**Background**

We are a leisure brand that sells online. We want a small camera quadcopter for beginners aged 14 and over, flown in living rooms and in gardens on calm days. Most returns in this trade come from broken blades, bent protection, short flights and parcels damaged on the way. The aircraft works with our 2.4 GHz handset, sold with it, and sends video to the owner's phone over Wi-Fi.

**Goals**

- Fly for 18 minutes (0.3 h) on one charge, at no more than 17 W on average.
- Weigh 116 g ready to fly, including battery and blade protection.
- Give a full thrust of at least 1.6 times its weight at the nominal battery voltage.
- Let the owner set the view anywhere from level to 40° down.
- Take a 30 N knock at the outermost edge without a lasting bend.
- Survive a 1 m fall onto a hard floor.
- Let the owner change the battery without tools, and blades and their protection with one small screwdriver.

**Constraints**

- Ready to fly, no more than 350 × 350 × 80 mm.
- For shipping, with the parts that the owner can remove taken off, it fits a tray space of 190 × 190 × 80 mm.
- The battery is 3.7 V and charges from a 5 V micro-USB lead.
- Dry use, 0 to 40 °C, with household dust and hair.
- 200,000 aircraft a year.
- It sells at 45 dollars, so parts and assembly should cost no more than 15 dollars.
- The maker is a plastics moulder with a toy assembly line. A mould may have one slide at most. Assembly is by hand, with electric screwdrivers and small bench presses.

---

**What 18 minutes asks of the battery**

At 17 W for 0.3 h the aircraft uses 5.1 Wh. A 1,600 mAh cell at 3.7 V holds 5.9 Wh; 1,200 mAh would hold only 4.4 Wh. I choose a 62 × 30 × 9 mm lithium polymer pouch with its own protection board. It weighs 27 g, almost a quarter of the mass target, so everything else has to be thin.

**Large, slow propellers**

I size the rotors for 132 g, which is what the parts add up to, not for the 116 g we want. Each then lifts 33 g in hover. With a 126 mm propeller the ideal power is about 1.1 W a rotor. Small propellers straight on the motor shafts would be simpler, but ideal power goes up as diameter goes down. At 65 mm it nearly doubles, and my estimated 15 W of electrical power in hover would become well over 17 W.

Going the other way, about 146 mm would still fit in 350 mm. For the same thrust, torque grows with diameter, from 6.1 to about 7.1 mN·m. At 7:1 that is more than the motors below can give, and a higher ratio needs a wider gear housing under the blades. So 126 mm stays here, but the stronger motors that thrust calls for reopen the choice.

The shafts stand 140 mm apart across and 136.4 mm fore and aft, which leaves 10 mm between the nearest blade tips.

**A cheap motor and one pair of gears**

Brushless motors would each need a three-phase controller, which the cost aim doesn't allow. I use coreless brushed motors, 8.5 × 20 mm, each switched by one transistor. A 10-tooth pinion drives a 70-tooth wheel at module 0.3, with 12 mm between centres.

- Hover needs an estimated 4 mN·m at 4,770 rpm. Through 7:1 at 88% the motor gives 4 / (7 × 0.88) = 0.65 mN·m. It makes 0.7 at 1.4 A.
- Full throttle needs 6.1 mN·m, or 0.99 at the motor. The controller's 2 A limit allows 1.0.
- The tooth force is then 0.99 mN·m / 1.5 mm = 0.7 N on a 2 mm face, which is light work for a PA6 pinion and an acetal wheel.

The 2 mm steel shaft runs in two sintered bronze bushes with 15.3 mm between their middles. Ball bearings would cost more in eight places. In flight the wheel's hub bears on the lower bush; at rest the propeller's stem sits on the upper one.

**Fixed arms, removable guards**

Folding arms are the obvious way to a small parcel. But with guards and propellers off, the aircraft measures about 168 × 163 × 61 mm and already fits the tray. Four hinges and four latches would add mass, play and cost for nothing, so the arms are fixed.

Each arm is a polypropylene top with the motor sleeve and shaft tower, closed from below by a cover with the gear cup and foot. At full throttle an arm lifts 0.5 N, up to 60.5 mm beyond its outer root screw. The inner screw is 15 mm further in, so its post carries 0.5 × 60.5 / 15 = 2 N. The outer screw goes into a post of the hull. The inner one goes into a spar that crosses the body and joins left and right arms.

**Where stiffness is worth its weight**

Hull and mid frame are ABS, with 1.0 mm walls and a 1.2 mm deck, because they hold the battery bay, spars and camera in line. Canopy, arms, covers, guards and battery case are polypropylene. It is about 14% lighter for the same volume and bends before it breaks. Most of these walls are 0.8 mm.

Polypropylene creeps, so I don't rely on grip alone to hold a motor. Stops in the sleeve sit over the can and two props of the cover stand under it.

**Guards that are still too light**

The rim runs below the blades, and its two ends rise to ball tips near blade height, where a wall would meet them. They stand 19 mm outside the blade circle.

Beyond a spoke the rim is about 4.2 × 2 mm, with a section modulus of 2.8 mm³. A tip load acts about 20 mm away, so at 30 MPa the rim yields near 4 N. Holding 30 N would take about 3.7 times the section there, and thicker spokes behind it. Thrust is already short, but the light rim can't stay: the spokes must run to the ball tips, and the whole guard, its seat on the arm and the arm's root screws be sized for 30 N, at a mass still to be worked out. One screw holds each guard, so that a bent one is soon changed.

**A camera turned by hand**

A fixed lens can't look both level and 40° down, and a servo adds mass and cost. The lens sits in a ball-shaped holder on two trunnions, behind a slot that runs from the nose under the chin. An O-ring of 1 mm cord, squeezed to 0.8 mm on each trunnion, holds the angle. Stops set the range from 0 to 45°.

**Battery and wiring**

The pouch lies between foam pads in a welded cartridge with its own USB charger. It slides in from the tail, and a fingernail frees its catch. Blade contacts for 10 A carry the estimated 8.3 A peak.

The flight board lies over the bay. Motor leads leave the can at the top, go down a duct beside the sleeve and run through the hollow arm to a 4-way plug. The Wi-Fi board has a 5-way plug and the nose lamps a 3-way one, so neither fits an arm's socket. When the aircraft is switched off, a transistor cuts the electronics from the cell, so a battery can stay in its bay.

**Moulds at 200,000 a year**

The shells, mid frame, guards and propellers are injection moulded. Where mould halves shut on each other, at arm sockets, windows and notches, the edges lean 3° so that the steel doesn't scrape. Only the hull, for the eye under its chin, and the propellers, for their cross hole, need a slide.

One guard fits all four corners, as does one spinner. Arms and covers don't: front arms sweep 39° and rear ones 33.5°, and left and right are mirrored, so there are four shapes of each.

**Assembly and repair**

1. Press the bushes into each arm, add motor and shaft, and screw on the cover.
2. Lay the camera in the hull and clamp it with the mid frame.
3. Screw in both boards and set the nose grille with its lamps.
4. Screw the arms down from above and plug them in.
5. Close the canopy with four screws from below.
6. Fit guards, propellers and spinners, then slide in the battery.

There are 42 screws, all thread-forming, 1.2 or 1.4 mm. To change a propeller, the owner lifts off the spinner with a fingernail and takes out one screw.

**Check against the brief**

- Size ready to fly: met, 310 × 303 × 65 mm of 350 × 350 × 80 mm.
- Shipping size: met, about 168 × 163 × 61 mm in a space of 190 × 190 × 80 mm.
- Mass: missed. The parts add up to about 132 g, 14% over, and stronger guards and motors will add to that. With most walls at 0.8 mm I know no cheap way to 116 g. Would you accept a heavier aircraft that meets thrust and flight time?
- Flight time: to be tested. 5.9 Wh / 17 W gives 21 minutes from a full cell.
- Average power: to be tested. An estimated 4 A in hover at 3.7 V is 15 W, at 132 g. Hover power grows with mass to the power of 1.5, so 17 W carries 132 × (17 / 15)^(2/3) = 143 g, which leaves 11 g for stronger guards and motors. Beyond that, the propellers must grow too.
- Thrust: missed. Four rotors at an estimated 51 g give 204 / 132 = 1.55 times the weight at 3.7 V, and about 1.4 at 3.5 V. It needs stronger motors, for 1.6 × 132 / 4 = 53 g a rotor and the added mass of guards and motors on top. The arm plugs, now at their limit of 2 A, and the battery contacts must grow with them.
- Camera angle: met, 0 to 45° down where 40° is asked.
- 30 N knock: missed, about 4 N at a ball tip.
- 1 m fall: missed on a ball tip, where 0.132 × 9.81 × 1 = 1.3 J bends a rim that yields near 4 N. The new guards must take that too. Other landings are to be tested, above all on one foot.
- 0 to 40 °C: to be tested, above all the motors' heat with the gear cups closed.
- One slide per mould at most: met, one each for hull and propellers, none elsewhere.
- Battery change without tools, 3.7 V cell and 5 V micro-USB charging: met, by the fingernail catch and the cartridge's own charger.
- Blades and guards with one screwdriver: to be tested. Their screws are 1.2 and 1.4 mm, and one driver has to fit both.
- Cost: not costed. Brushed motors, plain bushes, fixed arms and a hand-set camera serve it, but parts and assembly must still be added up against 15 dollars.
- Assembly with screwdrivers and presses: missed, above all at the battery, whose lid is welded ultrasonically. Could you add a welder, or should the battery be bought finished? The line also needs soldering irons for the leads, and glue for the camera, lamp strips and bay contacts. Mould cavities and assembly time for 200,000 a year are still to be worked out.
- 2.4 GHz handset and Wi-Fi video: to be tested. The flight board's radio has to be matched to your handset.

Two more weak spots are mine. Vents in the gear cups would cool the motors, but let hair and dust into the gears. So the cups are closed, and the propellers' wash cools the motors through 12 mm slots in their sleeves. Fine dust can still come down past a motor, so a run in dust and hair must show whether the slots need a mesh. And nothing stops an owner from fitting a propeller of the wrong hand. It would flip the aircraft at take-off, so propellers and arms have matching letters, as is usual on toy quadcopters: a raised T on the clockwise propellers and their arms, an H on the others.

The model that follows doesn't have the stronger guards yet, nor the stronger motors with their plugs and contacts. These hold up its release; the mass and the battery's weld wait for your answers.

design.py (build123d, millimetres) builds the pieces and their assembly, and ends with product, the parts list, where each made piece names the folder of its shop programs. Its other words: bodies: what moves as one, the first standing still; joins: how the copies of a body hold; joints: a tree, each at 0 in the pose drawn; after: joints that move first; holds_by: the pair that keeps a setting, or hand, or load; stops: copies that meet at the end of a range; couples: gears, screws, belts and cables; cables: drawn only; order: each copy with the way it comes from, and how far; show: about six seconds of the product at work; comes_out: pulls right out; limbs: a latch, tab or flap that bends as part of its piece; yearly: how many are made in a year; spec: the ratings, loads, sizes and flows of such a product; drives: what moves each axis; tools: tool points with their payload; balances: it walks, flies, swims or balances. Part 1 of 3:

FILE: design.py
"""Swift camera quadcopter: fixed arms, four geared rotors in guards, a tilting camera and a slide-in battery.

The nose points to +y. Shells share the aircraft's origin. Arm pieces have theirs on the floor under the
rotor shaft, with +x pointing outward along the arm.
"""
import functools
import math

from build123d import *


# Mouldings
WALL = 1  # hull and camera holder, in ABS
THIN = 0.8  # canopy, arms, propellers and battery case, in PP
DRAFT = 1
PIN_DRAFT = 0.6
SHUT_OFF = 3  # the edges of sockets, windows, slots and notches lean so far, since the mould's halves shut along them
PLAY = 0.1
PRESS, GRIP = 0.1, 0.05  # interference in a moulded seat, and of a plug or lens
SEAM = 30  # hull meets canopy, and arm meets cover

# Thread-forming screws as (diameter, length)
BOARD_SCREW, COVER_SCREW, ROOT_SCREW, GUARD_SCREW = (1.4, 4), (1.4, 5), (1.4, 6), (1.4, 14)
BODY_SCREW, SPAR_SCREW, HUB_SCREW = (1.4, 6), (1.4, 5), (1.2, 4)
PILOT, CLEAR, BOSS_D, WELL_D = 1.1, 1.6, 3.2, 3
LAND = 2.6  # the straight part of a cored hole
SPIGOT, HEAD_SEAT = SEAM - 1, SEAM - 2  # posts enter their wells to the first, screw heads bear at the second

# Body. Outlines are right halves from nose to tail, as corners (x, y, radius[, z])
NOSE_Y, NOSE_R, CHIN_R = 59.2, 55, 12
CHIN_Z, CHIN_END, BELLY_Z = 11.8, 23.5, 14.5
BODY = [(12.3, 61.8, 0), (23.8, 47.2, 16), (25.1, 12.6, 1.5), (19.8, 5.8, 5), (19.8, -11.5, 3), (24.3, -26.7, 3), (19.9, -60.3, 5.5), (0, -62.4, 90)]
CHINE_Z = [23, 22.6, 22, 17, 17, 17.2, 17.2, 17.2]
KEEL_Z = 10.8
KEEL = [(9.5, 61.8, 0), (14.5, 47.2, 16), (15, 12.6, 6), (14.2, 5.8, 12), (14.2, -11.5, 4), (17.8, -26.7, 3), (14.2, -54.4, 3), (0, -55.9, 60)]
BODY_SCREWS = [(15, 45.2), (20, -25)]
CHIN_HOLES = [(0, 27, 3.6), (12, 36, 2)]
LUG_Y, LUG_Z, LUG_W, LUG_L, LUG_HOLE = 41.5, 9.2, 4.4, 3.2, 2.2
SLOT_W, SLOT_TOP, SLOT_END = 11.5, 24, 45
CORNER_R, CRADLE_R, POCKET_R = WALL / 2, 0.3, WALL / 4  # the hull's inside corners, smaller where they are narrow
HULL_CORNERS = [  # radius, least bend in degrees, and the zones (spans of x, y and z) whose corners are rounded together
    (CORNER_R, 30, [((0, 24), (-23, 36), (12, 25)),  # ledges, chine, step behind the chin, front posts and their webs
                    ((12, 18), (36, 49), (12, 18)),  # chin's floor and front wells
                    ((0, 19.9), (-42, -23), (15, 25))]),  # rear posts and wells, toward the battery
    (CRADLE_R, 60, [((8, 11), (39, 43), (15, 18))]),  # cradles and their posts
    (CORNER_R, 60, [((8, 11), (48, 56), (12, 20))]),  # cradles and chin
    (CORNER_R, 60, [((0, 3), (39, 44), (11, 12))]),  # root of the eye
    (CORNER_R, 60, [((0, 13), (-62, -59), (28, 30))]),  # shelf and tail wall
    (POCKET_R, 60, [((19.9, 24), (-42, -31), (15, 21.5))]),  # rear posts, toward the wall
    (POCKET_R, 60, [((19.9, 24), (-30, -28.5), (18, 21.5))])]

CROWN_Z, CROWN_Y, CROWN_R = 47.5, -8, 58
NOSE_DROP, TAIL_DROP, SPINE_END = 6.3, 1.3, -45.3
SKIRT = [*BODY[:4], (19.8, -14, 6), (14.6, -24, 6), (11.6, -48, 0)]
RIDGE = [(10, 61.8, 0), (21.9, 44.3, 5), (22, 10.2, 2), (16.6, 3, 4), (10, -48, 0)]
TAIL = [(14.5, -1.5, 0), (19.8, -11.5, 25), *BODY[5:]]
TAIL_EDGE_Z = [43, 41.6, 41, 40.6, 40.6]
TAIL_TOP_Z, TAIL_SLOPE_W = 45, 10.5
INSET = [(13.6, -22.2, 0.6), (17.3, -35, 3), (14.7, -54.3, 3.5), (0, -55, 70)]
INSET_Z, INSET_RIM, INSET_SCREWS = 41.5, 43.2, (-28, -38)
BUTTON_Y, BUTTON_R, TONGUE_W, TONGUE_ROOT, SLIT = -12.7, 4.6, 4.6, -21.9, 0.6
MARK_R, MARK_W, MARK_DEPTH = 2.8, 0.7, 0.45

LAMP_X, LAMP_Z, LAMP_D, LAMP_RING_D, LAMP_FRONT, LAMP_SEAT = 11.1, 34.2, 3, 8, 59.7, 55.2
GRILLE_R, GRILLE_PITCH, GRILLE_HOLE, GRILLE_TAB = 4.3, (2.9, 1.9), (2, 1), (22, 2.2)
GRILLE_Z, GRILLE_FRAME, GRILLE_PROUD = LAMP_Z + 0.2, 0.7, 0.4

# Camera
CAMERA_Y, CAMERA_Z, CAMERA_TILT, CAMERA_DOWN = 46.8, 21.2, 25, 45
BALL_R, SKIRT_L, SNOUT_L, LENS_D, LENS_SEAT = 7.8, 2.4, 8.6, 7, 2.8
TRUNNION_D, CRADLE_X, CRADLE_T, FINGER_W = 3, 9.6, 1.2, 2.6
RING_CORD, RING_GAP = 1, 0.8  # an O-ring on each trunnion, squeezed between holder and cradle
RING_X = CRADLE_X - CRADLE_T / 2 - RING_GAP / 2 - 0.05

# Mid frame and boards
FRAME_Z, FRAME_T, FRAME_HALF, FRAME_REAR, FRAME_FRONT = 27, 1.2, 15.2, -33.4, 49.5
FRAME_SCREW_AT = (10.4, 40.2)
SPAR_X, SPAR_T, SPAR_TOP, SPAR_LUG_D, SPAR_LUG_H = 20.4, 1.3, 35.6, 3.8, 2  # two spars join left and right arms
BOARD_W, BOARD_L, BOARD_T, BOARD_Y, BOARD_Z, BOARD_R = 32, 44, 0.8, -5, 31.4, 2
BOARD_HOLES = [(sx * 13.2, sy * 19.2) for sy in (1, -1) for sx in (1, -1)]
SOCKETS = [(-6.6, 18.6, 0), (6.6, 18.6, 0), (6.6, -18.6, 180), (-6.6, -18.6, 180), (11, 10.8, 0), (-11.2, 10.8, 0)]  # four arms, Wi-Fi board, nose lamps
ARM_WAYS, WIFI_WAYS, LAMP_WAYS = 4, 5, 3  # a plug fits only the sockets that have its pin-out
WAYS = [*[ARM_WAYS] * 4, WIFI_WAYS, LAMP_WAYS]
SOCKET_END, SOCKET_L, SOCKET_H, SOCKET_PITCH = 1.5, 4.5, 1.6, 1.2  # Molex Pico-EZmate; the body ends SOCKET_END beyond its outer ways
SUPPLY_PADS, SUPPLY_HOLE = [(0, 19.6), (0, 16.4)], 1.1
AERIAL_PAD, BAROMETER = (-14.4, -7.5), (10.5, -7.5)
SWITCH_H, SWITCH_TRAVEL, SWITCH_GAP, PLUNGER_D = 2.5, 0.25, 0.3, 2.2  # PTS810, at the longest travel of its catalogue
FOAM_W, FOAM_T, FOAM_SQUEEZE, FOAM_GRIP = 6, 10, 0.5, 4
WIFI_W, WIFI_L, WIFI_Y, WIFI_HOLE_X = 24, 16, 36.3, 9.6

# Battery cartridge
CELL_W, CELL_L, CELL_T, CELL_R = 30, 62, 9, 2.5  # a 903060 pouch with its protection board
PACK_FRONT, PACK_TOP, PACK_HALF, PANEL_HALF, LEDGE_Z = 21.5, 25.6, 16.4, 14.8, BELLY_Z + WALL
PACK_TAIL, PACK_CORNER_Y, PACK_PLAY, PACK_LEAD = -62.2, -60.4, 0.2, 1
LID_T, TONGUE_H, WELD_H, WELD_FIT = 1.2, 1.2, 0.6, 0.2
POCKET, BULKHEAD_T, LEAD_X = (-48.8, 15.4), 1, 12.4  # the cell's room between two bulkheads
PAD, END_PAD = (10, 40, 1), (20, 7, 1.5)  # squeezed by a quarter, they keep the pouch off the shell and let it swell
GROOVES, GROOVE_PITCH, GROOVE_W, GROOVE_ENDS, GROOVE_DEPTH = 8, 3.5, 1.6, (-40, 17), 0.25
DIMPLE_Y, DIMPLE_D, DIMPLE_DEPTH = -52.5, 11, 1.2
CATCH_W, CATCH_ROOT, CATCH_TIP, CATCH_H, CATCH_TURN = 9, -50, -60.3, 1, 7.5
NAIL_W, NAIL_Z, NAIL_TRAVEL, SHELF_Z, SHELF_HALF = 6, 22.4, 1.7, FRAME_Z + 1.3, 14
PACK_FLOOR, PACK_ROOF = BELLY_Z + THIN + GROOVE_DEPTH, PACK_TOP + LID_T - THIN
CELL_Y, CELL_Z = sum(POCKET) / 2, (PACK_FLOOR + PACK_ROOF - CELL_T) / 2
CONTACT_W, CONTACT_H, CONTACT_WALL, BLADE_X, USB_X = 10, 5, 1.5, 2.5, 9

# Arms
ROTOR_X, ROTOR_Y = 70, 68.2
SWEEP = {"front": 39, "rear": -33.5}
FLANK = {"front": (BODY[1], BODY[2]), "rear": (BODY[5], BODY[6])}
ARM_ROWS = [(-12, 7.1, 23.9, 32.5, 35.2), (-82, 11.2, 20.75, 35.2, 38)]  # x, half width, bottom, shoulder, top
ARM_BEVEL, ARM_EDGE_R = 2.8, 1.8
PANELS = {
    "front": [[(-19.6, 2.4, 2), (-33.4, 3.2, 1.2), (-39, -3.5, 1.2), (-19.6, -2.4, 2)], [(-35.8, 3.4, 1.2), (-53.6, 4.5, 2), (-61.2, -4.9, 2), (-41.6, -3.7, 1.2)]],
    "rear": [[(-19.6, -2.4, 2), (-32.8, -3.2, 1.2), (-39.2, 3.5, 1.2), (-19.6, 2.4, 2)], [(-35.6, -3.4, 1.2), (-51.6, -4.4, 2), (-56.2, 4.6, 2), (-42.6, 3.7, 1.2)]]}
PANEL_LINE, PANEL_DEPTH = 1, 0.55
COVER_SCREWS = {"front": (-21.3, -45), "rear": (-21.3, -51)}
# An arm's root has two screws along a deep rib, the outer on a post of the hull and the inner on a spar
ROOT_DEPTH, ROOT_SCREW_AT, ROOT_PITCH = 6, {"front": (-60.5, 4), "rear": (-58.2, -4)}, 15
ROOT_SEATS, ROOT_LAND, ROOT_RIB_T, ROOT_RIB_END = (28, 36.7), 1.4, 1.4, -38
POD_R, POD_TIP_X, POD_TIP_R, POD_FLOOR, POD_DECK, POD_RIM = 13.2, -16, 5.2, 19.4, 32.3, 35
TOWER_D, TOWER_TOP, TOWER_FOOT, SLEEVE_D, SLEEVE_TOP, SLEEVE_SLOT = 7.4, 43.5, 26.8, 10.2, 48.3, (1.7, 36)
RIM_GAP = 6.3  # half the opening in the pod's rim, between the spokes
EAR_X, EAR_D, EAR_TOP, EAR_BOSS_D, EAR_FOOT = 14, 3.4, 33.2, 4.2, 19
FOOT_TOP, FOOT_SOLE = (-4.6, 11.4, 4.4), (-3.7, 3.7, 2.3)  # inner x, outer x, half width
LENS_X, LENS_L, LENS_W, LENS_Z, LENS_SEAT_Z, LENS_FLANGE = -33.1, 16.4, 4.6, 22.6, 24.7, 0.8
STRIP_L, STRIP_W, STRIP_T, STRIP_PADS = 18, 6, 0.8, [(-6.4, 0), (-4.4, 0)]

# Rotor drive
MODULE, PINION_TEETH, WHEEL_TEETH, SHIFT, BACKLASH = 0.3, 10, 70, 0.35, 0.06
MOTOR_X = -MODULE * (PINION_TEETH + WHEEL_TEETH) / 2
MOTOR_D, MOTOR_L, MOTOR_Z, MOTOR_SHAFT_D = 8.5, 20, 26.3, 1
SEAT_LAND, SEAT_STOP, DUCT_X, DUCT_D = 0.5, 0.8, MOTOR_X - 4.2, 2
PINION_Z, PINION_L, PINION_BORE = 21.8, 3.6, 0.97
WHEEL_Z, WHEEL_HUB_D, WHEEL_HUB_L, WHEEL_FACE, WHEEL_WEB = 21.6, 4.2, 4.5, (1, 3), 0.8  # the hub leaves 0.4 of end float
WHEEL_COLLAR_D = 5.2  # under the web, it takes the mould's gate beside the shaft's head
SHAFT_BORE, SHAFT_D, KNURL_D, SHAFT_L, SHAFT_HEAD = 2, 1.95, 2.08, 39, (3.2, 0.8)
SHAFT_FLAT, SHAFT_FLAT_L, SHAFT_DROP = 0.7, 2.8, 0.15  # the flat's distance from the axis
BUSH_D, BUSH_L, BUSH_PROUD = 5, 2, 0.3

# Propeller, turning anticlockwise; heights are from the foot of its stem
STEM_Z, STEM_D, HUB_D, HUB = TOWER_TOP + BUSH_PROUD, 5, 9.2, (8.3, 13.7)
POST_D, POST_TOP, POST_FLAT, CROSS_Z, CROSS_PILOT, CROSS_HOLE = 5.6, 17, 1.6, 15.2, 0.95, 1.25
BLADE = [(2.6, 3.3, 0), (4.2, 4.7, 0), (19.8, 9.1, 9), (38, 6.7, 60), (63, 5.1, 2.4), (63, -4.9, 2.4), (20.4, -10.8, 3), (2.6, -3.2, 0)]
BLADE_ROWS = [(0, 11.2, 21, 40, 1.3), (13, 9.9, 21, 45, 1.1), (26, 9.5, 20, 40, 1), (39, 9.4, 17, 36, 0.95), (52, 9.3, 14.5, 32, 0.9), (65, 9.1, 12, 30, 0.9)]  # x, height, pitch angle, camber radius, thickness
SPINNER_GRIP, NOTCH_W, NOTCH_H = 0.8, 4, 0.6
SPINNER = [(4.5, 0), (4.25, 2.2), (3.4, 4.6), (1.9, 6.6), (0, 7.5)]
BLADE_ANGLES = [54, 130, 58.5, 124.5]

# Raised letters match propellers to arms: T turns clockwise, H anticlockwise. They are right halves, and read the same in a mirror
LETTERS = {"T": [(0.4, -2, 0), (0.4, 1.2, 0), (1.7, 1.2, 0), (1.7, 2, 0)],
           "H": [(0.8, -0.4, 0), (0.8, -2, 0), (1.6, -2, 0), (1.6, 2, 0), (0.8, 2, 0), (0.8, 0.4, 0)]}
LETTER_H, ARM_LETTER_X, BLADE_LETTER_X = 0.3, -47, 20

# Guard
GUARD_Z, GUARD_ROOT, GUARD_HALF, GUARD_EYE_D = 26.7, (12, 14.4), 9.4, 4.8
GUARD_HEEL, GUARD_RIB = (9.3, 6.9), (13.5, 4.8)
GATE_TAB = 2  # square; it takes the mould's gate in the free room over the wheel
SPOKE_ENDS = [(11, 7.6), (71.6, 35.1)]
SPOKE_ROWS = [(0, 26.6, 4.4), (0.2, 26.4, 4.2), (0.4, 27.6, 4), (0.6, 30.3, 3.8), (0.8, 34, 3.6), (1, 38.2, 3.4)]  # share of the length, underside, width
SPOKE_H, BLEND_R = SEAM - GUARD_Z, 2
RIM_ROWS = [(78.4, 0, 36.3, 4.8, 1.9), (77.9, 9, 36.3, 4.8, 1.9), (76.6, 18, 36.5, 4.8, 1.9), (74.5, 27, 37, 4.7, 2), (71.9, 35, 37.9, 4.4, 2.2), (68.8, 43, 40.1, 3.8, 2.1), (65.3, 50, 44.1, 3.2, 1.7), (62, 55.9, 50, 1.8, 1.2)]  # x, y, underside, height, thickness
TIP, TIP_D = (61.9, 56.2, 51), 3.3

STATIONS = [("front", -1), ("front", 1), ("rear", 1), ("rear", -1)]
SIDES = (1, -1)


# ---------------------------------------------------------------- outlines and drafted features

def tan(degrees):
    return math.tan(math.radians(degrees))


def whole(half):
    """A right half outline together with its mirror image."""
    return [*half, *[(-c[0], *c[1:]) for c in half[::-1] if c[0]]]


def oblong(x0, x1, y0, y1, radius=0):
    return [(x0, y0, radius), (x1, y0, radius), (x1, y1, radius), (x0, y1, radius)]


def neighbours(corners):
    return zip([corners[-1], *corners[:-1]], corners, [*corners[1:], corners[0]])


def inset(corners, by):
    """The outline moved inward."""
    hand = math.copysign(1, sum(a[0] * b[1] - a[1] * b[0] for a, b, _ in neighbours(corners)))
    moved = []
    for before, corner, after in neighbours(corners):
        a, b = (Vector(q[0] - p[0], q[1] - p[1]).normalized() for p, q in ((before, corner), (corner, after)))
        step = Vector(-a.Y - b.Y, a.X + b.X) * (hand * by / (1 + a.dot(b)))
        radius = corner[2] and max(corner[2] - math.copysign(1, hand * a.cross(b).Z) * by, 0.3 * corner[2])
        moved.append((corner[0] + step.X, corner[1] + step.Y, radius, *corner[3:]))
    return moved


def ring(corners, z=0):
    """A closed wire with rounded corners, at height z plus each corner's own."""
    bends = []
    for trio in neighbours(corners):
        before, at, after = (Vector(c[0], c[1], z + sum(c[3:])) for c in trio)
        a, b, radius = (before - at).normalized(), (after - at).normalized(), trio[1][2]
        half = math.radians(a.get_angle(b)) / 2
        back = radius / math.tan(half)
        bends.append([at + a * back, at + (a + b).normalized() * (radius / math.sin(half) - radius), at + b * back] if radius else [at])
    edges = []
    for _, bend, following in neighbours(bends):
        if len(bend) > 1:
            edges.append(Edge.make_three_point_arc(*bend))
        edges.append(Edge.make_line(bend[-1], following[0]))
    return Wire(edges)


def ruled(*wires):
    return Solid.make_loft(wires, ruled=True)


def prism(corners, z0, z1, draft=0):
    """The outline at z0, narrowing toward z1 by its draft."""
    if not draft:
        return Solid.extrude(Face(ring(corners, z0)), (0, 0, z1 - z0))
    return ruled(ring(corners, z0), ring(inset(corners, abs(z1 - z0) * tan(draft)), z1))


def block(x0, x1, y0, y1, z0, z1):
    return Solid.make_box(abs(x1 - x0), abs(y1 - y0), abs(z1 - z0), Plane((min(x0, x1), min(y0, y1), min(z0, z1))))


def cone(x, y, z0, z1, d0, d1):
    plane = Plane((x, y, z0), x_dir=(1, 1, 0), z_dir=(0, 0, z1 - z0))
    return Solid.make_cylinder(d0 / 2, abs(z1 - z0), plane) if d0 == d1 else Solid.make_cone(d0 / 2, d1 / 2, abs(z1 - z0), plane)


def rod(x, y, z0, z1, d):
    return cone(x, y, z0, z1, d, d)


def post(x, y, root, tip, d):
    """A drafted post or core pin, d across at its tip."""
    return cone(x, y, root, tip, d + 2 * abs(tip - root) * tan(PIN_DRAFT), d)


def along_x(profile, x0, x1):
    """A profile of (y, z, radius) drawn along x."""
    return Plane.YZ * prism(profile, x0, x1)


def along_y(profile, y0, y1):
    """A profile of (x, z, radius) drawn along y."""
    return Plane.XZ * prism(profile, -y0, -y1)


def turned(profile):
    """A profile of (r, z, radius) revolved about z."""
    return Solid.revolve(Face(Plane.XZ * ring(profile)), 360, Axis.Z)


def sector(r0, r1, a0, a1, z0, z1):
    return Rot(0, 0, a0) * Solid.revolve(Face(Plane.XZ * ring(oblong(r0, r1, z0, z1))), a1 - a0, Axis.Z)


def pairs(points):
    return [(side * x, y) for x, y in points for side in SIDES]


def pilot(x, y, mouth, way=-1):
    """A blind hole for a screw; past its land it tapers to core the boss."""
    return rod(x, y, mouth, mouth + way * LAND, PILOT) + cone(x, y, mouth + way * LAND, mouth + way * 5.2, PILOT, PILOT - 0.1)


def ribbed_bore(d, mouth, top, land, rib):
    """A bore from below with its land at the top; three ribs keep its size down the drafted part."""
    bore = rod(0, 0, top - land, top, d) + cone(0, 0, mouth, top - land, d + 2 * (top - land - mouth) * tan(DRAFT), d)
    return bore - [Rot(0, 0, a) * block(d / 2, d, -rib / 2, rib / 2, mouth + 1, top - land - 2) for a in (0, 120, 240)]


def screw_well(x, y, foot, wall):
    """A tube that takes a screw from below and a post from above, and the three holes in it."""
    tube = post(x, y, foot, SEAM, WELL_D + 2 * wall)
    return tube, [post(x, y, foot - 1, HEAD_SEAT, WELL_D), rod(x, y, HEAD_SEAT, SPIGOT, CLEAR), cone(x, y, SPIGOT, SEAM + 0.1, BOSS_D + 2 * PLAY, BOSS_D + 4 * PLAY)]


def root_eye(x, y, seat):
    """A tube that takes a post from below and a screw from above, and the three holes in it."""
    foot, head = seat - 0.8, seat + ROOT_LAND
    tube = post(x, y, max(head, ARM_ROWS[1][-1]), foot, WELL_D + 2 * THIN)
    return tube, [post(x, y, 40, head, WELL_D), rod(x, y, seat, head, CLEAR), cone(x, y, seat, foot - 0.1, BOSS_D + PLAY, BOSS_D + 3 * PLAY)]


def web(start, end, top, foot, thick=WALL):
    """A drafted rib between two points."""
    a, b = Vector(*start), Vector(*end)
    return Plane(a, x_dir=b - a, z_dir=(0, 0, 1)) * prism(oblong(0, (b - a).length, -thick / 2, thick / 2), top, foot, -PIN_DRAFT)


def inside_corners(part, bend, zones):
    """The sharp inside edges whose middles lie within one of the zones, on the right or on the left."""
    sides = {}
    for face in part.faces():
        for edge in face.edges():
            sides.setdefault(edge, []).append((edge, face))
    corners = []
    for (edge, face), (_, other) in (pair for pair in sides.values() if len(pair) == 2):
        at = edge @ 0.5
        if edge.length > 0.1 and any(all(low <= v <= high for v, (low, high) in zip((abs(at.X), at.Y, at.Z), zone)) for zone in zones):
            a, b = face.normal_at(at), other.normal_at(at)
            if a.get_angle(b) > bend and a.cross(b).dot(edge % 0.5) < 0:
                corners.append(edge)
    return corners


# ---------------------------------------------------------------- skins; t is the depth under the surface

def nose_drum(t):
    """The round front of hull and canopy, with the curve of the chin."""
    r = NOSE_R - t
    profile = [(0, CHIN_Z + t, 0), (r - (SEAM - CHIN_Z - t) * tan(DRAFT), CHIN_Z + t, CHIN_R - t), (r, SEAM, 0), (r - 20 * tan(DRAFT), SEAM + 20, 0), (0, SEAM + 20, 0)]
    return Pos(0, NOSE_Y - NOSE_R) * turned(profile)


def beyond_nose(t):
    return block(-30, 30, 18, 70, 5, SEAM + 19) - nose_drum(t)


@functools.cache
def hull_skin(t=0):
    chine = inset(whole([(*c, z + 0.35 * t) for c, z in zip(BODY, CHINE_Z)]), t + 0.2)
    sides = ruled(ring(inset(whole(BODY), t), SEAM + t / 2), ring(chine), ring(inset(whole(KEEL), 1.35 * t), KEEL_Z))
    belly = along_x([(CHIN_END + t + 0.3, 6, 0), (CHIN_END + t - 0.1, BELLY_Z + t, 0), (-70, BELLY_Z + t, 0), (-70, 6, 0)], -29, 29)
    return sides - belly - beyond_nose(t)


def half_width(outline, y):
    """The x at which a chain of points crosses y."""
    return max(a.X + (b.X - a.X) * (y - a.Y) / (b.Y - a.Y) for a, b in zip(outline, outline[1:]) if a.Y > y >= b.Y)


def crown(y):
    """The height of the canopy along its middle."""
    if y > CROWN_Y:
        return CROWN_Z - NOSE_DROP * ((y - CROWN_Y) / (NOSE_Y - CROWN_Y)) ** 2.4
    return CROWN_Z - TAIL_DROP * ((y - CROWN_Y) / (SPINE_END - CROWN_Y)) ** 2


def canopy_section(y, foot, ridge, t):
    """Two rounded flanks and the arc of the crown."""
    base, top = SEAM - t / 2, crown(y) - 1.03 * t
    edge = top - ridge ** 2 / (2 * CROWN_R)
    flanks = [Edge.make_bezier((s * foot, y, base), (s * (foot - 0.22), y, base + 0.7 * (edge - base)), (s * ridge, y, edge)) for s in SIDES]
    return Wire([flanks[0], Edge.make_bezier((ridge, y, edge), (0, y, 2 * top - edge), (-ridge, y, edge)), flanks[1].reversed(), Edge.make_line((-foot, y, base), (foot, y, base))])


@functools.cache
def spine_skin(t=0):
    """The canopy from the nose over the shoulders to the end of the spine."""
    skirt, ridge = ([edge @ (k / 12) for edge in ring(inset(whole(half), depth)).edges() for k in range(13)] for half, depth in ((SKIRT, t), (RIDGE, 0.75 * t)))
    sections = []
    for y in [*range(60, 18, -2), 18, 16.5, *range(15, 0, -1), -0.5, *range(-2, -48, -2)]:
        foot = half_width(skirt, y)
        sections.append(canopy_section(y, foot, min(half_width(ridge, y), foot - 0.6), t))
    end = inset(whole([(30, 70, 0), (30, 0, 0), (10.6, SPINE_END + 0.9, 3.2), (0, SPINE_END - 0.2, 45)]), t - 1)
    return (Solid.make_loft(sections) & prism(end, SEAM - 2, CROWN_Z + 1, 3)) - beyond_nose(t)


@functools.cache
def tail_skin(t=0):
    edge = whole([(*c, z - 0.65 * t) for c, z in zip(TAIL, TAIL_EDGE_Z)])
    return ruled(ring(inset(whole(TAIL), t), SEAM - t / 2), ring(inset(edge, t + 0.25)), ring(inset(whole(TAIL), TAIL_SLOPE_W + 0.2 * t), TAIL_TOP_Z - t))


def arm_skin(way, t=0, lean=0):
    """The beam of an arm above (1) or below (-1) the seam; with a lean, its flanks open toward the seam by that angle."""
    wires = []
    for x, half, bottom, shoulder, top in ARM_ROWS:
        w, base = half - t, SEAM - way * abs(t) / 2
        if way > 0:
            profile = [(w, base, 0), (w - 0.1, shoulder - 0.4 * t, 0), (w - 0.1 - ARM_BEVEL + 0.6 * t, top - t, 0)]
        else:
            profile = [(w, base, 0), (w - 0.18, bottom + t, ARM_EDGE_R - t)]
        if lean:
            profile[0] = (profile[1][0] + abs(profile[1][1] - base) * tan(lean), base, 0)
        wires.append(Plane.YZ * ring(whole(profile), x - t))
    return ruled(*wires)


def pod_ring(t, z):
    """The pear-shaped outline of a gear pod."""
    big, small = POD_R - t, POD_TIP_R - t
    sin = (POD_R - POD_TIP_R) / -POD_TIP_X
    cos = math.sqrt(1 - sin ** 2)
    a, b = ((-big * sin, s * big * cos, z) for s in SIDES)
    c, d = ((POD_TIP_X - small * sin, s * small * cos, z) for s in SIDES)
    return Wire([Edge.make_three_point_arc(b, (big, 0, z), a), Edge.make_line(a, c), Edge.make_three_point_arc(c, (POD_TIP_X - small, 0, z), d), Edge.make_line(d, b)])


def pod_skin(way, t=0):
    if way > 0:
        return ruled(pod_ring(t, SEAM - t / 2), pod_ring(t + 0.1, POD_DECK - t))
    return ruled(pod_ring(t, SEAM + t / 2), pod_ring(t + 0.3, POD_FLOOR + 0.6 + 0.6 * t), pod_ring(0.6 * t + 0.9, POD_FLOOR + t))


def foot_skin(t=0):
    """The foot under a pod; its outer face is convex."""
    wires = []
    for (inner, outer, half), z in ((FOOT_SOLE, 1.8 * t), (FOOT_TOP, POD_FLOOR + 0.3 + 1.1 * t)):
        corners = [(inner, -half, 0.6), (outer - 0.25 * half, -half, 0.6), (outer + 0.1 * half, 0, 1.8 * half), (outer - 0.25 * half, half, 0.6), (inner, half, 0.6)]
        wires.append(ring(inset(corners, t), z))
    return ruled(*wires)


# ---------------------------------------------------------------- where the arms meet the body

def station(end, side=1):
    """The place of an arm."""
    return Location((side * ROTOR_X, math.copysign(ROTOR_Y, SWEEP[end]), 0), (0, 0, SWEEP[end] if side > 0 else 180 - SWEEP[end]))


def flank(end, depth=0):
    """In the aircraft's frame, where a right arm's axis lies so deep inside the body; x points inward, y along the wall."""
    a, b = (Vector(*c[:2]) for c in FLANK[end])
    inward = (b - a).normalized().cross(Vector(0, 0, 1))
    shaft, way = station(end).position, Vector(-1, -tan(SWEEP[end]))
    return Plane(shaft + way * ((depth - (shaft - a).dot(inward)) / way.dot(inward)), x_dir=inward, z_dir=(0, 0, 1))


def past_root(end, depth):
    """In the arm's frame, all that lies deeper inside the body; its face is drafted from the seam."""
    lean = 15 * tan(1.5)
    room = along_y([(0, SEAM, 0), (-lean, SEAM + 15, 0), (40, SEAM + 15, 0), (40, SEAM - 15, 0), (-lean, SEAM - 15, 0)], -30, 30)
    return station(end).inverse() * flank(end, depth).location * room


def root_screws(end):
    """The outer and the inner screw of a right arm, in the arm's frame."""
    x, y = ROOT_SCREW_AT[end]
    return [(x, y), (x - ROOT_PITCH, y)]


def root_posts(end):
    """The same two, in the aircraft's frame."""
    return [tuple((station(end) * Pos(*screw)).position)[:2] for screw in root_screws(end)]


def spar_end(end):
    """The right end of a spar, which passes its posts on the side away from the arms' ribs."""
    return SPAR_X, root_posts(end)[1][1] - math.copysign(SPAR_T / 2, SWEEP[end])


def well_notch(reach, way):
    """The corner that a rear arm leaves free for the body's rear screw."""
    x, y = BODY_SCREWS[1]
    return station("rear").inverse() * prism(oblong(5, x + reach, y - reach, -10, reach), SEAM - way, SEAM + 12 * way, -DRAFT)


def arm_sockets(way):
    """The four openings that the arms need in canopy (1) or hull (-1)."""
    right = [station(end) * (arm_skin(way, -PLAY, SHUT_OFF) - past_root(end, 2.6)) for end in SWEEP]
    return [*right, *[s.mirror(Plane.YZ) for s in right]]


# ---------------------------------------------------------------- body

def camera_slot():
    r = SLOT_W / 2
    arch = along_y([(r + 0.3, 8, 0), (r, SLOT_TOP, r - 0.1), (-r, SLOT_TOP, r - 0.1), (-r - 0.3, 8, 0)], SLOT_END - 1, NOSE_Y + 3)
    return arch & prism(oblong(-r - 0.5, r + 0.5, SLOT_END, NOSE_Y + 12, r + 0.4), 8.5, SLOT_TOP + 1)


def lug_hole(length):
    return Plane.XZ * rod(0, LUG_Z, LUG_L / 2 + 0.6 - LUG_Y, -LUG_Y - length, LUG_HOLE)


def battery_bay():
    """The opening in the belly and the one in the tail."""
    half = PACK_HALF + PACK_PLAY
    sill = half + (FRAME_Z - LEDGE_Z) * tan(SHUT_OFF)
    return [block(-PANEL_HALF - PACK_PLAY, PANEL_HALF + PACK_PLAY, -70, PACK_FRONT, 10, LEDGE_Z + 0.5),
            along_y(whole([(sill, LEDGE_Z, 0), (half, FRAME_Z, 0)]), -70, -50)]


def cradle(side):
    """A rib that carries a trunnion of the camera and backs the grille's tab, with the stop for the level camera."""
    x = side * CRADLE_X
    tab_back = NOSE_Y - NOSE_R + math.sqrt((NOSE_R - 2 * WALL - 2 * PLAY) ** 2 - (CRADLE_X + CRADLE_T / 2) ** 2)
    slot_floor = SEAM - GRILLE_TAB[1] - PLAY
    profile = [(FRAME_SCREW_AT[1], CHIN_Z, 0), (FRAME_SCREW_AT[1], CAMERA_Z, 0), (tab_back - 2.5, CAMERA_Z, 0), (tab_back - 1, SEAM - PLAY, 0), (tab_back, SEAM - PLAY, 0), (tab_back, slot_floor, 0), (NOSE_Y, slot_floor, 0), (NOSE_Y, CHIN_Z, 0)]
    rib = along_x(profile, x - 2, x + 2) & prism(oblong(x - CRADLE_T / 2, x + CRADLE_T / 2, 30, 70), CAMERA_Z + 9, CHIN_Z - 1, -PIN_DRAFT)
    stop = prism(oblong(*sorted((side * (BALL_R - 1.3), side * CRADLE_X)), FRAME_SCREW_AT[1] - 0.5, FRAME_SCREW_AT[1] + 0.5), CAMERA_Z - FINGER_W / 2, CHIN_Z, -PIN_DRAFT)
    return [rib, stop]


def hull_webs():
    """Webs that tie the posts of arms and spars to each other, to the wall, to the rear wells and to the chin's floor."""
    top, (x, y) = FRAME_Z - 0.5, BODY_SCREWS[1]
    right = [prism(oblong(x, x + 6, y, y + WELL_D / 2 + WALL - 0.1), SEAM - 0.5, CHIN_Z, -PIN_DRAFT), web((x, y), spar_end("rear"), top, CHIN_Z)]
    right += [web(spar_end(end), root_posts(end)[0], top, CHIN_Z) for end in SWEEP]
    right += [web((x, y), (x + 6, y), top, CHIN_Z, 1.2) for x, y in (spar_end("rear"), root_posts("rear")[0])]
    x, y = root_posts("front")[0]
    right.append(web((x, y), (x - 9, y), top, CHIN_Z) & along_y([(x, top + 1, 0), (x - 9, CHIN_Z, 0), (x, CHIN_Z, 0)], y - 1, y + 1))
    return [*right, *[rib.mirror(Plane.YZ) for rib in right]]


def trunnion_seat():
    return Plane.YZ * rod(CAMERA_Y, CAMERA_Z, -12, 12, TRUNNION_D + 2 * PLAY)


@functools.cache
def make_hull():
    posts = [(x, y, ROOT_SEATS[0]) for x, y in pairs([root_posts(end)[0] for end in SWEEP])]
    posts += [(x, y, FRAME_Z) for x, y in pairs([FRAME_SCREW_AT, *map(spar_end, SWEEP)])]
    wells = [screw_well(x, y, CHIN_Z - 0.5, WALL) for x, y in pairs(BODY_SCREWS)]
    bosses = [post(x, y, CHIN_Z, tip, BOSS_D) for x, y, tip in posts]
    inside, sockets = hull_skin(WALL / 2), arm_sockets(-1)
    front_sockets, rear_sockets = sockets[::2], sockets[1::2]
    with BuildPart() as hull:
        add(hull_skin())
        add(hull_skin(WALL), mode=Mode.SUBTRACT)
        add([*rear_sockets, *battery_bay(), camera_slot()], mode=Mode.SUBTRACT)
        # Wells, bosses and cradles
        add([tube & inside for tube, _ in wells])
        add([boss & inside for boss in bosses])
        add([rib & inside for s in SIDES for rib in cradle(s)])
        add([(rib & inside) - sockets for rib in hull_webs()])
        add(prism(whole([(5, -55, 4), (SHELF_HALF, -58.2, 0), (SHELF_HALF, -64, 0)]), SHELF_Z, SHELF_Z + WALL) & inside)  # stiffens the tail wall for the battery's catch
        # Eye under the chin
        eye = along_y([(LUG_W / 2 + 0.2, CHIN_Z + 0.3, 0), (LUG_W / 2, LUG_Z - LUG_W / 2, 2.1), (-LUG_W / 2, LUG_Z - LUG_W / 2, 2.1), (-LUG_W / 2 - 0.2, CHIN_Z + 0.3, 0)], LUG_Y - 3, LUG_Y + 3)
        add(eye & prism(oblong(-4, 4, LUG_Y - LUG_L / 2, LUG_Y + LUG_L / 2), CHIN_Z + 0.5, 6, 2))
        for radius, bend, zones in HULL_CORNERS:
            fillet(inside_corners(hull.part, bend, zones), radius)
        add([socket - bosses for socket in front_sockets], mode=Mode.SUBTRACT)
        add([hole for _, holes in wells for hole in holes], mode=Mode.SUBTRACT)
        add([pilot(*tip) for tip in posts], mode=Mode.SUBTRACT)
        add(trunnion_seat(), mode=Mode.SUBTRACT)
        add([lug_hole(3), *[rod(x, y, CHIN_Z - 1, CHIN_Z + WALL + 0.5, d) for x, y, d in CHIN_HOLES]], mode=Mode.SUBTRACT)
    return hull.part


def grille_window(gap):
    """Its upper corners go round the lamps."""
    r = GRILLE_R + gap
    half = [(LAMP_X + r + (LAMP_Z - z) * tan(SHUT_OFF), z, radius) for z, radius in ((SEAM - gap, 0), (LAMP_Z + r, r))]
    return along_y(whole(half), NOSE_Y - 5.5, NOSE_Y + 15)


def button_slit():
    with BuildSketch(Plane.XY.offset(CROWN_Z - 3)) as slit:
        for grow, mode in ((SLIT, Mode.ADD), (0, Mode.SUBTRACT)):
            with Locations((0, BUTTON_Y)):
                Circle(BUTTON_R + grow, mode=mode)
                Rectangle(TONGUE_W + 2 * grow, BUTTON_Y - TONGUE_ROOT, align=(Align.CENTER, Align.MAX), mode=mode)
    return slit.sketch


def button_relief():
    """The broken ring and bar by which a finger finds the button."""
    with BuildSketch(Plane.XY.offset(CROWN_Z - MARK_DEPTH)) as relief:
        with Locations((0, BUTTON_Y)):
            Circle(MARK_R + MARK_W / 2)
            Circle(MARK_R - MARK_W / 2, mode=Mode.SUBTRACT)
            Rectangle(2.4, 5, align=(Align.CENTER, Align.MAX), mode=Mode.SUBTRACT)
            Circle(0.8)
            Rectangle(MARK_W, 5.3, align=(Align.CENTER, Align.MAX))
    return relief.sketch


def foam_clip():
    """Two crossed ribs, whose four fingers hold the dry foam and press it over the barometer"""
    reach, grip, seat = FOAM_W / 2 + 1.2, (FOAM_W - FOAM_SQUEEZE) / 2, BOARD_Z + BOARD_T + FOAM_T - FOAM_SQUEEZE
    tip = seat - FOAM_GRIP
    fork = web((-reach, 0), (reach, 0), tip, CROWN_Z, THIN) - along_y(whole([(grip + 0.6, tip, 0), (grip + 0.05, tip + 1, 0), (grip, seat, 0)]), -1, 1)
    return [Pos(0, BOARD_Y) * Pos(*BAROMETER) * Rot(0, 0, turn) * fork for turn in (0, 90)]


@functools.cache
def make_canopy():
    # Plunger and screw posts
    legs = [post(x, y, CROWN_Z + 1, SPIGOT, BOSS_D) for x, y in pairs(BODY_SCREWS)]
    studs = [post(0, y, crown(y) - THIN / 2, INSET_Z + THIN, BOSS_D) for y in INSET_SCREWS]
    plunger = post(0, BUTTON_Y, crown(BUTTON_Y) - THIN / 2, BOARD_Z + BOARD_T + SWITCH_H + SWITCH_GAP, PLUNGER_D)
    with BuildPart() as canopy:
        add(tail_skin())
        add(prism(whole(INSET), INSET_Z - 1, CROWN_Z + 1), mode=Mode.SUBTRACT)
        add(spine_skin())
        add([room - legs for room in (spine_skin(THIN), tail_skin(THIN), *arm_sockets(1))], mode=Mode.SUBTRACT)
        add([plunger, *studs, *[leg & block(-30, 30, -70, 70, SPIGOT, SEAM) for leg in legs]])
        # The power button is a tongue of the spine
        add(cone(0, BUTTON_Y, CROWN_Z - 0.6, CROWN_Z - THIN - MARK_DEPTH, 2 * MARK_R + 2.2, 2 * MARK_R + 1.8))
        relief = extrude(button_relief(), 1, mode=Mode.PRIVATE)
        slit = extrude(button_slit(), 4, mode=Mode.PRIVATE)
        pilots = [*[rod(x, y, SPIGOT, SEAM + 6, PILOT) for x, y in pairs(BODY_SCREWS)], *[rod(0, y, INSET_Z, INSET_Z + BOARD_SCREW[1] + 0.5, PILOT) for y in INSET_SCREWS]]
        add([relief, slit, grille_window(PLAY), *pilots], mode=Mode.SUBTRACT)
        # Ribs behind the nose lamps
        back = LAMP_SEAT - 1 - 2 * PLAY
        ribs = [prism(oblong(s * LAMP_X - 1.5, s * LAMP_X + 1.5, back - THIN, back), LAMP_Z + 0.8, CROWN_Z, -PIN_DRAFT) for s in SIDES]
        add([rib & spine_skin(THIN / 2) for rib in (*ribs, *foam_clip())])
    return canopy.part


def make_rear_inset():
    outline = inset(whole(INSET), PLAY)
    with BuildPart() as tray:
        add(prism(outline, INSET_RIM, INSET_Z, 2))
        add(ruled(ring(inset(outline, 2.2), INSET_Z + THIN), ring(inset(outline, 0.5), INSET_RIM + 0.05)), mode=Mode.SUBTRACT)
        add([rod(0, y, INSET_Z, INSET_RIM, CLEAR) for y in INSET_SCREWS], mode=Mode.SUBTRACT)
    return tray.part


def nose_band(t0, t1, z0, z1):
    """A strip of the nose's curve between two depths."""
    return Pos(0, NOSE_Y - NOSE_R) * sector(NOSE_R - t1, NOSE_R - t0, 60, 120, z0, z1)


def make_nose_grille():
    lamps = [Plane((s * LAMP_X, LAMP_FRONT, LAMP_Z), x_dir=(1, 0, 1), z_dir=(0, 1, 0)) for s in SIDES]
    r, bore, seat = LAMP_RING_D / 2, (LAMP_D - PRESS) / 2, LAMP_SEAT - LAMP_FRONT
    with BuildPart() as grille:
        add(nose_band(0.05, 0.05 + WALL, SEAM - 1, SEAM + 10) & grille_window(0))
        # The frame and the three level bars stand proud
        bar = (GRILLE_PITCH[1] - GRILLE_HOLE[1]) / 2
        bars = [block(-LAMP_X, LAMP_X, 50, 65, z - bar, z + bar) for z in (GRILLE_Z + k * GRILLE_PITCH[1] for k in (-1, 0, 1))]
        add((nose_band(0.05 - GRILLE_PROUD, 0.05, SEAM - 1, SEAM + 10) & grille_window(0)) - (grille_window(-GRILLE_FRAME) - bars))
        # The tab that drops behind the hull's wall
        tab = block(-GRILLE_TAB[0] / 2, GRILLE_TAB[0] / 2, 50, 65, 0, 50)
        add([nose_band(WALL + PLAY, 2 * WALL + PLAY, SEAM - GRILLE_TAB[1], SEAM + WALL) & tab, nose_band(0.5, 1.5, SEAM, SEAM + WALL) & tab])
        with BuildSketch(Plane.XZ.offset(-NOSE_Y - 1)):
            with Locations((0, GRILLE_Z)), GridLocations(*GRILLE_PITCH, 5, 4):
                Rectangle(*GRILLE_HOLE)
        extrude(amount=5, mode=Mode.SUBTRACT)
        add([at * rod(0, 0, seat, 1, LAMP_RING_D - 1) for at in lamps], mode=Mode.SUBTRACT)
        bezel = [(bore, seat, 0), (2.5, seat, 0), (2.55, -2.9, 0), (r, -2.9, 0), (r, 0, 0.3), (r - 0.8, 0, 0), (r - 1.2, -1.6, 0), (2.4, -1.6, 0), (2.3, -0.4, 0), (bore, -0.4, 0)]
        add([at * turned(bezel) & nose_drum(-1.8) for at in lamps])
    return grille.part


def finger_length():
    """The holder's fingers meet the mid frame when the camera looks furthest down."""
    down = math.radians(CAMERA_DOWN)
    return (FRAME_Z - CAMERA_Z - FINGER_W / 2 * math.cos(down)) / math.sin(down)


def make_camera_holder():
    """A half ball with the lens along +z and the trunnions along x."""
    inner, shoulder = BALL_R - WALL, RING_X - RING_GAP / 2
    with BuildPart() as holder:
        with BuildSketch(Plane.XZ):
            with BuildLine():
                bore = (LENS_D + PLAY) / 2
                snout = tube = bore + WALL
                RadiusArc((BALL_R, 0), (snout, math.sqrt(BALL_R ** 2 - snout ** 2)), -BALL_R)
                Polyline((snout, math.sqrt(BALL_R ** 2 - snout ** 2)), (snout - 0.1, SNOUT_L - 0.4), (snout - 0.5, SNOUT_L), (bore, SNOUT_L), (bore, LENS_SEAT + 0.3), (bore + 0.3, LENS_SEAT), (tube, LENS_SEAT), (tube + 0.05, math.sqrt(inner ** 2 - (tube + 0.05) ** 2)))
                RadiusArc((tube + 0.05, math.sqrt(inner ** 2 - (tube + 0.05) ** 2)), (inner, 0), inner)
                Polyline((inner, 0), (inner + 0.03, -SKIRT_L), (BALL_R - 0.03, -SKIRT_L), (BALL_R, 0))
            make_face()
        revolve(axis=Axis.Z, revolution_arc=360)
        for s in SIDES:
            add(Plane.YZ * rod(0, 0, s * (inner + 0.3), s * shoulder, TRUNNION_D + 1.6))
            add(Plane.YZ * rod(0, 0, s * shoulder, s * (CRADLE_X + 1), TRUNNION_D))
            add(prism(oblong(*sorted((s * (inner + 0.02), s * (BALL_R + 0.25))), -FINGER_W / 2 - 0.03, FINGER_W / 2 + 0.03), -1, -finger_length(), PIN_DRAFT))
    return holder.part


def spar(end):
    """A beam across the body, highest between the posts of its two arms, with a lug at each end."""
    (x, y), (inner, _) = spar_end(end), root_posts(end)[1]
    face = along_y(whole([(inner + BOSS_D / 2, SPAR_TOP, 0), (x - BOSS_D / 2, FRAME_Z + 3.2, 0), (x - BOSS_D / 2 + 0.1, FRAME_Z, 0)]), y - 2, y + 2)
    r = SPAR_LUG_D / 2
    lugs = [prism(oblong(*sorted((s * (x - 2 * r), s * (x + r))), y - r, y + r, r - 0.1), FRAME_Z, FRAME_Z + SPAR_LUG_H, DRAFT) for s in SIDES]
    flange = prism(oblong(-x, x, y - r + 0.3, y + r - 0.3), FRAME_Z, FRAME_Z + FRAME_T)
    return [web((-x, y), (x, y), SPAR_TOP + 1, FRAME_Z, SPAR_T) & face, flange, *lugs]


def make_mid_frame():
    """Roof of the battery bay; it carries the arms' inner screws, both boards and the battery contacts, and its two prongs cap the camera's trunnions"""
    top, wall_y = FRAME_Z + FRAME_T, PACK_FRONT + 0.8
    posts = [(x, y, BOARD_Z) for x, y in (*[(x, y + BOARD_Y) for x, y in BOARD_HOLES], *pairs([(WIFI_HOLE_X, WIFI_Y)]))]
    posts += [(x, y, ROOT_SEATS[1]) for x, y in pairs([root_posts(end)[1] for end in SWEEP])]
    front, rear = (spar_end(end)[1] for end in SWEEP)
    with BuildPart() as frame:
        add(prism(whole([(12.2, FRAME_FRONT, 1), (12.2, 30, 2), (FRAME_HALF, 26, 2), (FRAME_HALF, FRAME_REAR, 1)]), FRAME_Z, top))
        windows = [oblong(-11.2, 11.2, rear + 2.5, BUTTON_Y - 1.5, 2), oblong(-11.2, 11.2, BUTTON_Y + 1.5, front - 2.5, 2), oblong(-6, 6, front + 2, 35, 1.5), oblong(-6, 6, 37, 60, 1.5)]
        add([prism(w, FRAME_Z, top) for w in windows], mode=Mode.SUBTRACT)
        add([part for end in SWEEP for part in spar(end)])
        add([web((s * 13.2, rear), (s * 13.2, front), top + 1.6, top, FRAME_T) for s in SIDES])
        add(web((-13.2, BUTTON_Y), (13.2, BUTTON_Y), BOARD_Z - PLAY, top, FRAME_T))  # takes a hard push on the button
        add([post(x, y, top, tip, BOSS_D) for x, y, tip in posts])
        for s in SIDES:
            add(prism(oblong(s * CRADLE_X - CRADLE_T / 2, s * CRADLE_X + CRADLE_T / 2, CAMERA_Y - 2.4, CAMERA_Y + 2.4), CAMERA_Z + PLAY, FRAME_Z, -PIN_DRAFT))
        add(prism(oblong(-8, 8, wall_y, wall_y + CONTACT_WALL), FRAME_Z, PACK_TOP - CONTACT_H, PIN_DRAFT))
        add([along_x([(wall_y + 1, FRAME_Z, 0), (wall_y + 4, FRAME_Z, 0), (wall_y + 1, FRAME_Z - 3, 0)], s * 6.4, s * (6.4 + FRAME_T)) for s in SIDES])
        add([block(-CONTACT_W / 2, CONTACT_W / 2, wall_y - 1, wall_y + 2, 15, PACK_TOP), trunnion_seat()], mode=Mode.SUBTRACT)
        add([pilot(*tip) for tip in posts], mode=Mode.SUBTRACT)
        add([rod(x, y, FRAME_Z, FRAME_Z + SPAR_LUG_H, CLEAR) for x, y in pairs([FRAME_SCREW_AT, *map(spar_end, SWEEP)])], mode=Mode.SUBTRACT)
    return frame.part

# ---------------------------------------------------------------- battery cartridge

PACK = whole([(PACK_HALF, PACK_FRONT, 1.2), (PACK_HALF, PACK_CORNER_Y, 1.2), (0, PACK_TAIL - 0.4, 70)])


def pack_skin(t=0):
    chamfer = CHINE_Z[-1] - BELLY_Z
    sole = [(x, y + (chamfer - 0.6 * t) * (y < 0), r) for x, y, r in inset(PACK, t + 0.13)]
    tub = ruled(ring(sole, BELLY_Z + t * (1 + GROOVE_DEPTH / THIN)), ring(inset(PACK, t + 0.1), CHINE_Z[-1] + 0.4 * t), ring(inset(PACK, t), PACK_TOP + t / 2))
    # The shoulders slide on the hull's ledges, and rise at the front to find them
    shoulder, toe = LEDGE_Z + PLAY + t, PACK_FRONT - 2 * PACK_LEAD - 0.25 * t
    rebate = [(-70, 10, 0), (toe + 4 * PACK_LEAD, 10, 0), (toe + 4 * PACK_LEAD, shoulder + 2 * PACK_LEAD, 0), (toe, shoulder, 0), (-70, shoulder, 0)]
    return tub.cut(*[along_x(rebate, s * (PANEL_HALF - t), s * 20) for s in SIDES])


def dimple(t):
    radius = (DIMPLE_D ** 2 / 4 + DIMPLE_DEPTH ** 2) / (2 * DIMPLE_DEPTH)
    return Pos(0, DIMPLE_Y, BELLY_Z + DIMPLE_DEPTH - radius) * Rot(90, 0, 0) * Solid.make_sphere(radius + t)


def pack_notches():
    """Openings under the lid for the contact socket, the charging socket and the catch, whose travel ends on its floor."""
    floors = [(oblong(-CONTACT_W / 2, CONTACT_W / 2, PACK_FRONT - 1.5, PACK_FRONT + 2), PACK_TOP - CONTACT_H),
              (oblong(USB_X - 3.8, USB_X + 3.8, PACK_TAIL - 2, PACK_TAIL + 2.5), PACK_TOP - 2.7),
              (oblong(-NAIL_W / 2 - PLAY, NAIL_W / 2 + PLAY, PACK_TAIL - 2, PACK_TAIL + 2.5), NAIL_Z - NAIL_TRAVEL)]
    return [prism(outline, z, PACK_TOP + 1, -SHUT_OFF) for outline, z in floors]


def bulkheads(play=0):
    """The two walls that close the cell's pocket, and take the push of contact blades and USB plug."""
    middles = (POCKET[0] - BULKHEAD_T / 2, POCKET[1] + BULKHEAD_T / 2)
    return [web((-PACK_HALF, y), (PACK_HALF, y), PACK_TOP, BELLY_Z, BULKHEAD_T + 2 * play) for y in middles]


def pack_seats():
    """Ribs that carry contact socket and charger, and tie each bulkhead to its end wall."""
    sockets = [web((s * 3.5, POCKET[1] + 0.5), (s * 3.5, PACK_FRONT), PACK_TOP - CONTACT_H, BELLY_Z, THIN) for s in SIDES]
    board = block(0, 20, PACK_TAIL + 2.3 - PLAY, 0, PACK_TOP - 3.5, PACK_TOP)
    return [*sockets, *[web((USB_X + s * 2.6, PACK_TAIL), (USB_X + s * 2.6, POCKET[0] - 0.5), PACK_TOP - 2.7, BELLY_Z, THIN) - board for s in SIDES]]


def make_battery_case():
    with BuildPart() as case:
        add(pack_skin())
        add(pack_skin(THIN) - dimple(THIN), mode=Mode.SUBTRACT)
        add([rib & pack_skin(THIN / 2) for rib in (*bulkheads(), *pack_seats())])
        add([dimple(0), *pack_notches()], mode=Mode.SUBTRACT)
        # Notches in the bulkheads for the leads
        add([along_y(oblong(s * LEAD_X - 1.5, s * LEAD_X + 1.5, PACK_TOP - 2.9, PACK_TOP + 2, 0.6), POCKET[1] - 1, POCKET[1] + 2) for s in SIDES], mode=Mode.SUBTRACT)
        add(along_y(oblong(LEAD_X - 1, LEAD_X + 2, PACK_TOP - 1.2, PACK_TOP + 2, 0.6), POCKET[0] - 2, POCKET[0] + 1), mode=Mode.SUBTRACT)
        with BuildSketch(Plane.XY.offset(BELLY_Z)):
            with Locations((0, sum(GROOVE_ENDS) / 2)), GridLocations(GROOVE_PITCH, 0, GROOVES, 1):
                SlotOverall(GROOVE_ENDS[1] - GROOVE_ENDS[0], GROOVE_W, rotation=90)
        extrude(amount=GROOVE_DEPTH, mode=Mode.SUBTRACT)
    return case.part


def lid_hollow():
    """The lid is thinner over the cell."""
    half = PACK_HALF - 2 * THIN - 2 * PLAY
    return prism(oblong(-half, half, *POCKET, 1), PACK_TOP, PACK_ROOF)


def lid_tongue():
    """A shear joint for the ultrasonic weld: the tip enters the case with play, and the band above it is WELD_FIT too wide and melts."""
    rows = [(THIN - WELD_FIT, PACK_TOP), (THIN - WELD_FIT, PACK_TOP - WELD_H), (THIN + PLAY, PACK_TOP - WELD_H - 0.2), (THIN + PLAY, PACK_TOP - TONGUE_H)]
    tongue = ruled(*[ring(inset(PACK, depth), z) for depth, z in rows]) - prism(inset(PACK, 2 * THIN + PLAY), PACK_TOP, PACK_TOP - 2)
    gaps = [block(-CONTACT_W / 2 - 1, CONTACT_W / 2 + 1, POCKET[1], 30, 20, 30), block(-CATCH_W / 2 - THIN, USB_X + 4.2, -70, PACK_TAIL + 6, 20, 30)]
    return tongue - [*gaps, *bulkheads(2 * PLAY)]


def nail_taper(z):
    """The width of the catch's web and ledge, which narrow from the lid down to z."""
    return along_y(whole([(NAIL_W / 2, PACK_TOP, 0), (NAIL_W / 2 - (PACK_TOP - z) * tan(SHUT_OFF), z, 0)]), -80, CATCH_ROOT)


def make_battery_lid():
    """Welded onto the case, which it closes over the cell. Its catch hooks behind the hull's tail wall, with 0.5 to spare; a fingernail on the ledge frees it."""
    top = PACK_TOP + LID_T
    with BuildPart() as lid:
        add([prism(PACK, PACK_TOP, top), lid_tongue()])
        add(lid_hollow(), mode=Mode.SUBTRACT)
        add(along_x([(PACK_FRONT, top - 0.7, 0), (PACK_FRONT - 2 * PACK_LEAD, top, 0), (PACK_FRONT, top, 0)], -20, 20), mode=Mode.SUBTRACT)  # lead-in
        half = CATCH_W / 2
        add(block(-half - THIN, half + THIN, -70, CATCH_ROOT, 20, 30) - block(-half, half, CATCH_TIP, 0, 20, 30), mode=Mode.SUBTRACT)
        add(along_x([(CATCH_TIP, top, 0), (CATCH_TIP, FRAME_Z + CATCH_H, 0), (CATCH_TIP + 0.8, FRAME_Z + CATCH_H, 0), (CATCH_TIP + 3.2, top, 0)], -half, half))
        edge = PACK_TAIL + 0.4
        add(along_x([(CATCH_TIP, PACK_TOP, 0), (CATCH_TIP, NAIL_Z + 1, 0), (edge, NAIL_Z + 1, 0.3), (edge, NAIL_Z, 0), (CATCH_TIP + 1.2, NAIL_Z, 0), (CATCH_TIP + 1.4, PACK_TOP, 0)], -NAIL_W, NAIL_W) & nail_taper(NAIL_Z))
    return lid.part


# ---------------------------------------------------------------- arms

def arm_top_room(t, lean=0):
    return arm_skin(1, t, lean) + pod_skin(1, t)


def motor_seat():
    """The bore for an 8520 can. Four lands without draft grip its whole length and end in stops on its rim; the flutes between them pass air.
    Its leads cross the room over the end cap and go down the duct."""
    top, roof, mouth = MOTOR_Z + MOTOR_L, SLEEVE_TOP - THIN, TOWER_FOOT - 1
    flutes = cone(0, 0, mouth, roof, MOTOR_D + 0.8, MOTOR_D + 0.2) - [Rot(0, 0, a) * web((-7, 0), (7, 0), mouth, roof, SEAT_LAND) for a in (45, 135)]
    lead_in = cone(0, 0, TOWER_FOOT - 0.1, TOWER_FOOT + 0.8, MOTOR_D + 0.5, MOTOR_D - PRESS)
    bore = flutes + [rod(0, 0, mouth, top, MOTOR_D - PRESS), rod(0, 0, top, roof, MOTOR_D - 2 * SEAT_STOP), lead_in]
    return [Pos(MOTOR_X, 0) * bore, post(DUCT_X, 0, mouth, roof, DUCT_D), prism(oblong(DUCT_X - 2, DUCT_X + 1, -1.7, 1.7), mouth, 34.6, DRAFT)]


def sleeve_slots(inner):
    """The two slots in the motor's sleeve, from a radius outward."""
    width, z = SLEEVE_SLOT
    half = width / 2 - PLAY
    return [Pos(MOTOR_X, 0) * Rot(0, 0, a) * prism(oblong(inner, 7, -half, half), z, SLEEVE_TOP + 1, -SHUT_OFF) for a in (90, 270)]


def root_rib(end):
    """The rib under an arm's roof: deepest at the outer screw, it rises to the inner one and runs out toward the pod."""
    (x, y), (inner, _) = root_screws(end)
    foot, neck, top = ROOT_SEATS[0] + PLAY, inner + BOSS_D / 2 + 0.4, ARM_ROWS[1][-1]
    half = [(inner, ROOT_RIB_T / 2), (x, ROOT_RIB_T / 2), (ROOT_RIB_END, THIN / 2)]
    plan = [*[(u, y + v, 0) for u, v in half], *[(u, y - v, 0) for u, v in half[::-1]]]
    side = [(neck + 0.1, ROOT_SEATS[1] - 3.2, 0), (x - 2, foot, 0), (x + 3, foot, 0), (ROOT_RIB_END - 0.5, 35.6, 0), (ROOT_RIB_END - 0.5, top, 0), (neck, top, 0)]
    return prism(plan, foot, top, -PIN_DRAFT) & along_y(side, y - 2, y + 2)


def root_tongue(end):
    """The strip of the roof that goes on to the inner screw."""
    (x, y), (inner, _) = root_screws(end)
    way = math.copysign(1, y)
    return prism([(inner, y + way * 1.8, 0), (inner, y - way * 1.8, 0), (x - 4, y - way * 5, 0), (x + 6, y - way * 5, 0), (x + 6, y + way * 2.7, 0), (x - 4, y + way * 2.7, 0)], 35, 40)


def tower_bore():
    """Two bush seats with lead-ins; wheel and propeller keep the bushes against their shoulders."""
    seat, depth = (BUSH_D - PRESS) / 2, BUSH_L - BUSH_PROUD
    return turned([(0, TOWER_FOOT, 0), (seat + 0.3, TOWER_FOOT, 0), (seat, TOWER_FOOT + 0.3, 0), (seat, TOWER_FOOT + depth, 0), (seat - 0.25, TOWER_FOOT + depth, 0), (seat - 0.4, TOWER_TOP - depth, 0), (seat, TOWER_TOP - depth, 0), (seat, TOWER_TOP - 0.3, 0), (seat + 0.3, TOWER_TOP, 0), (0, TOWER_TOP, 0)])
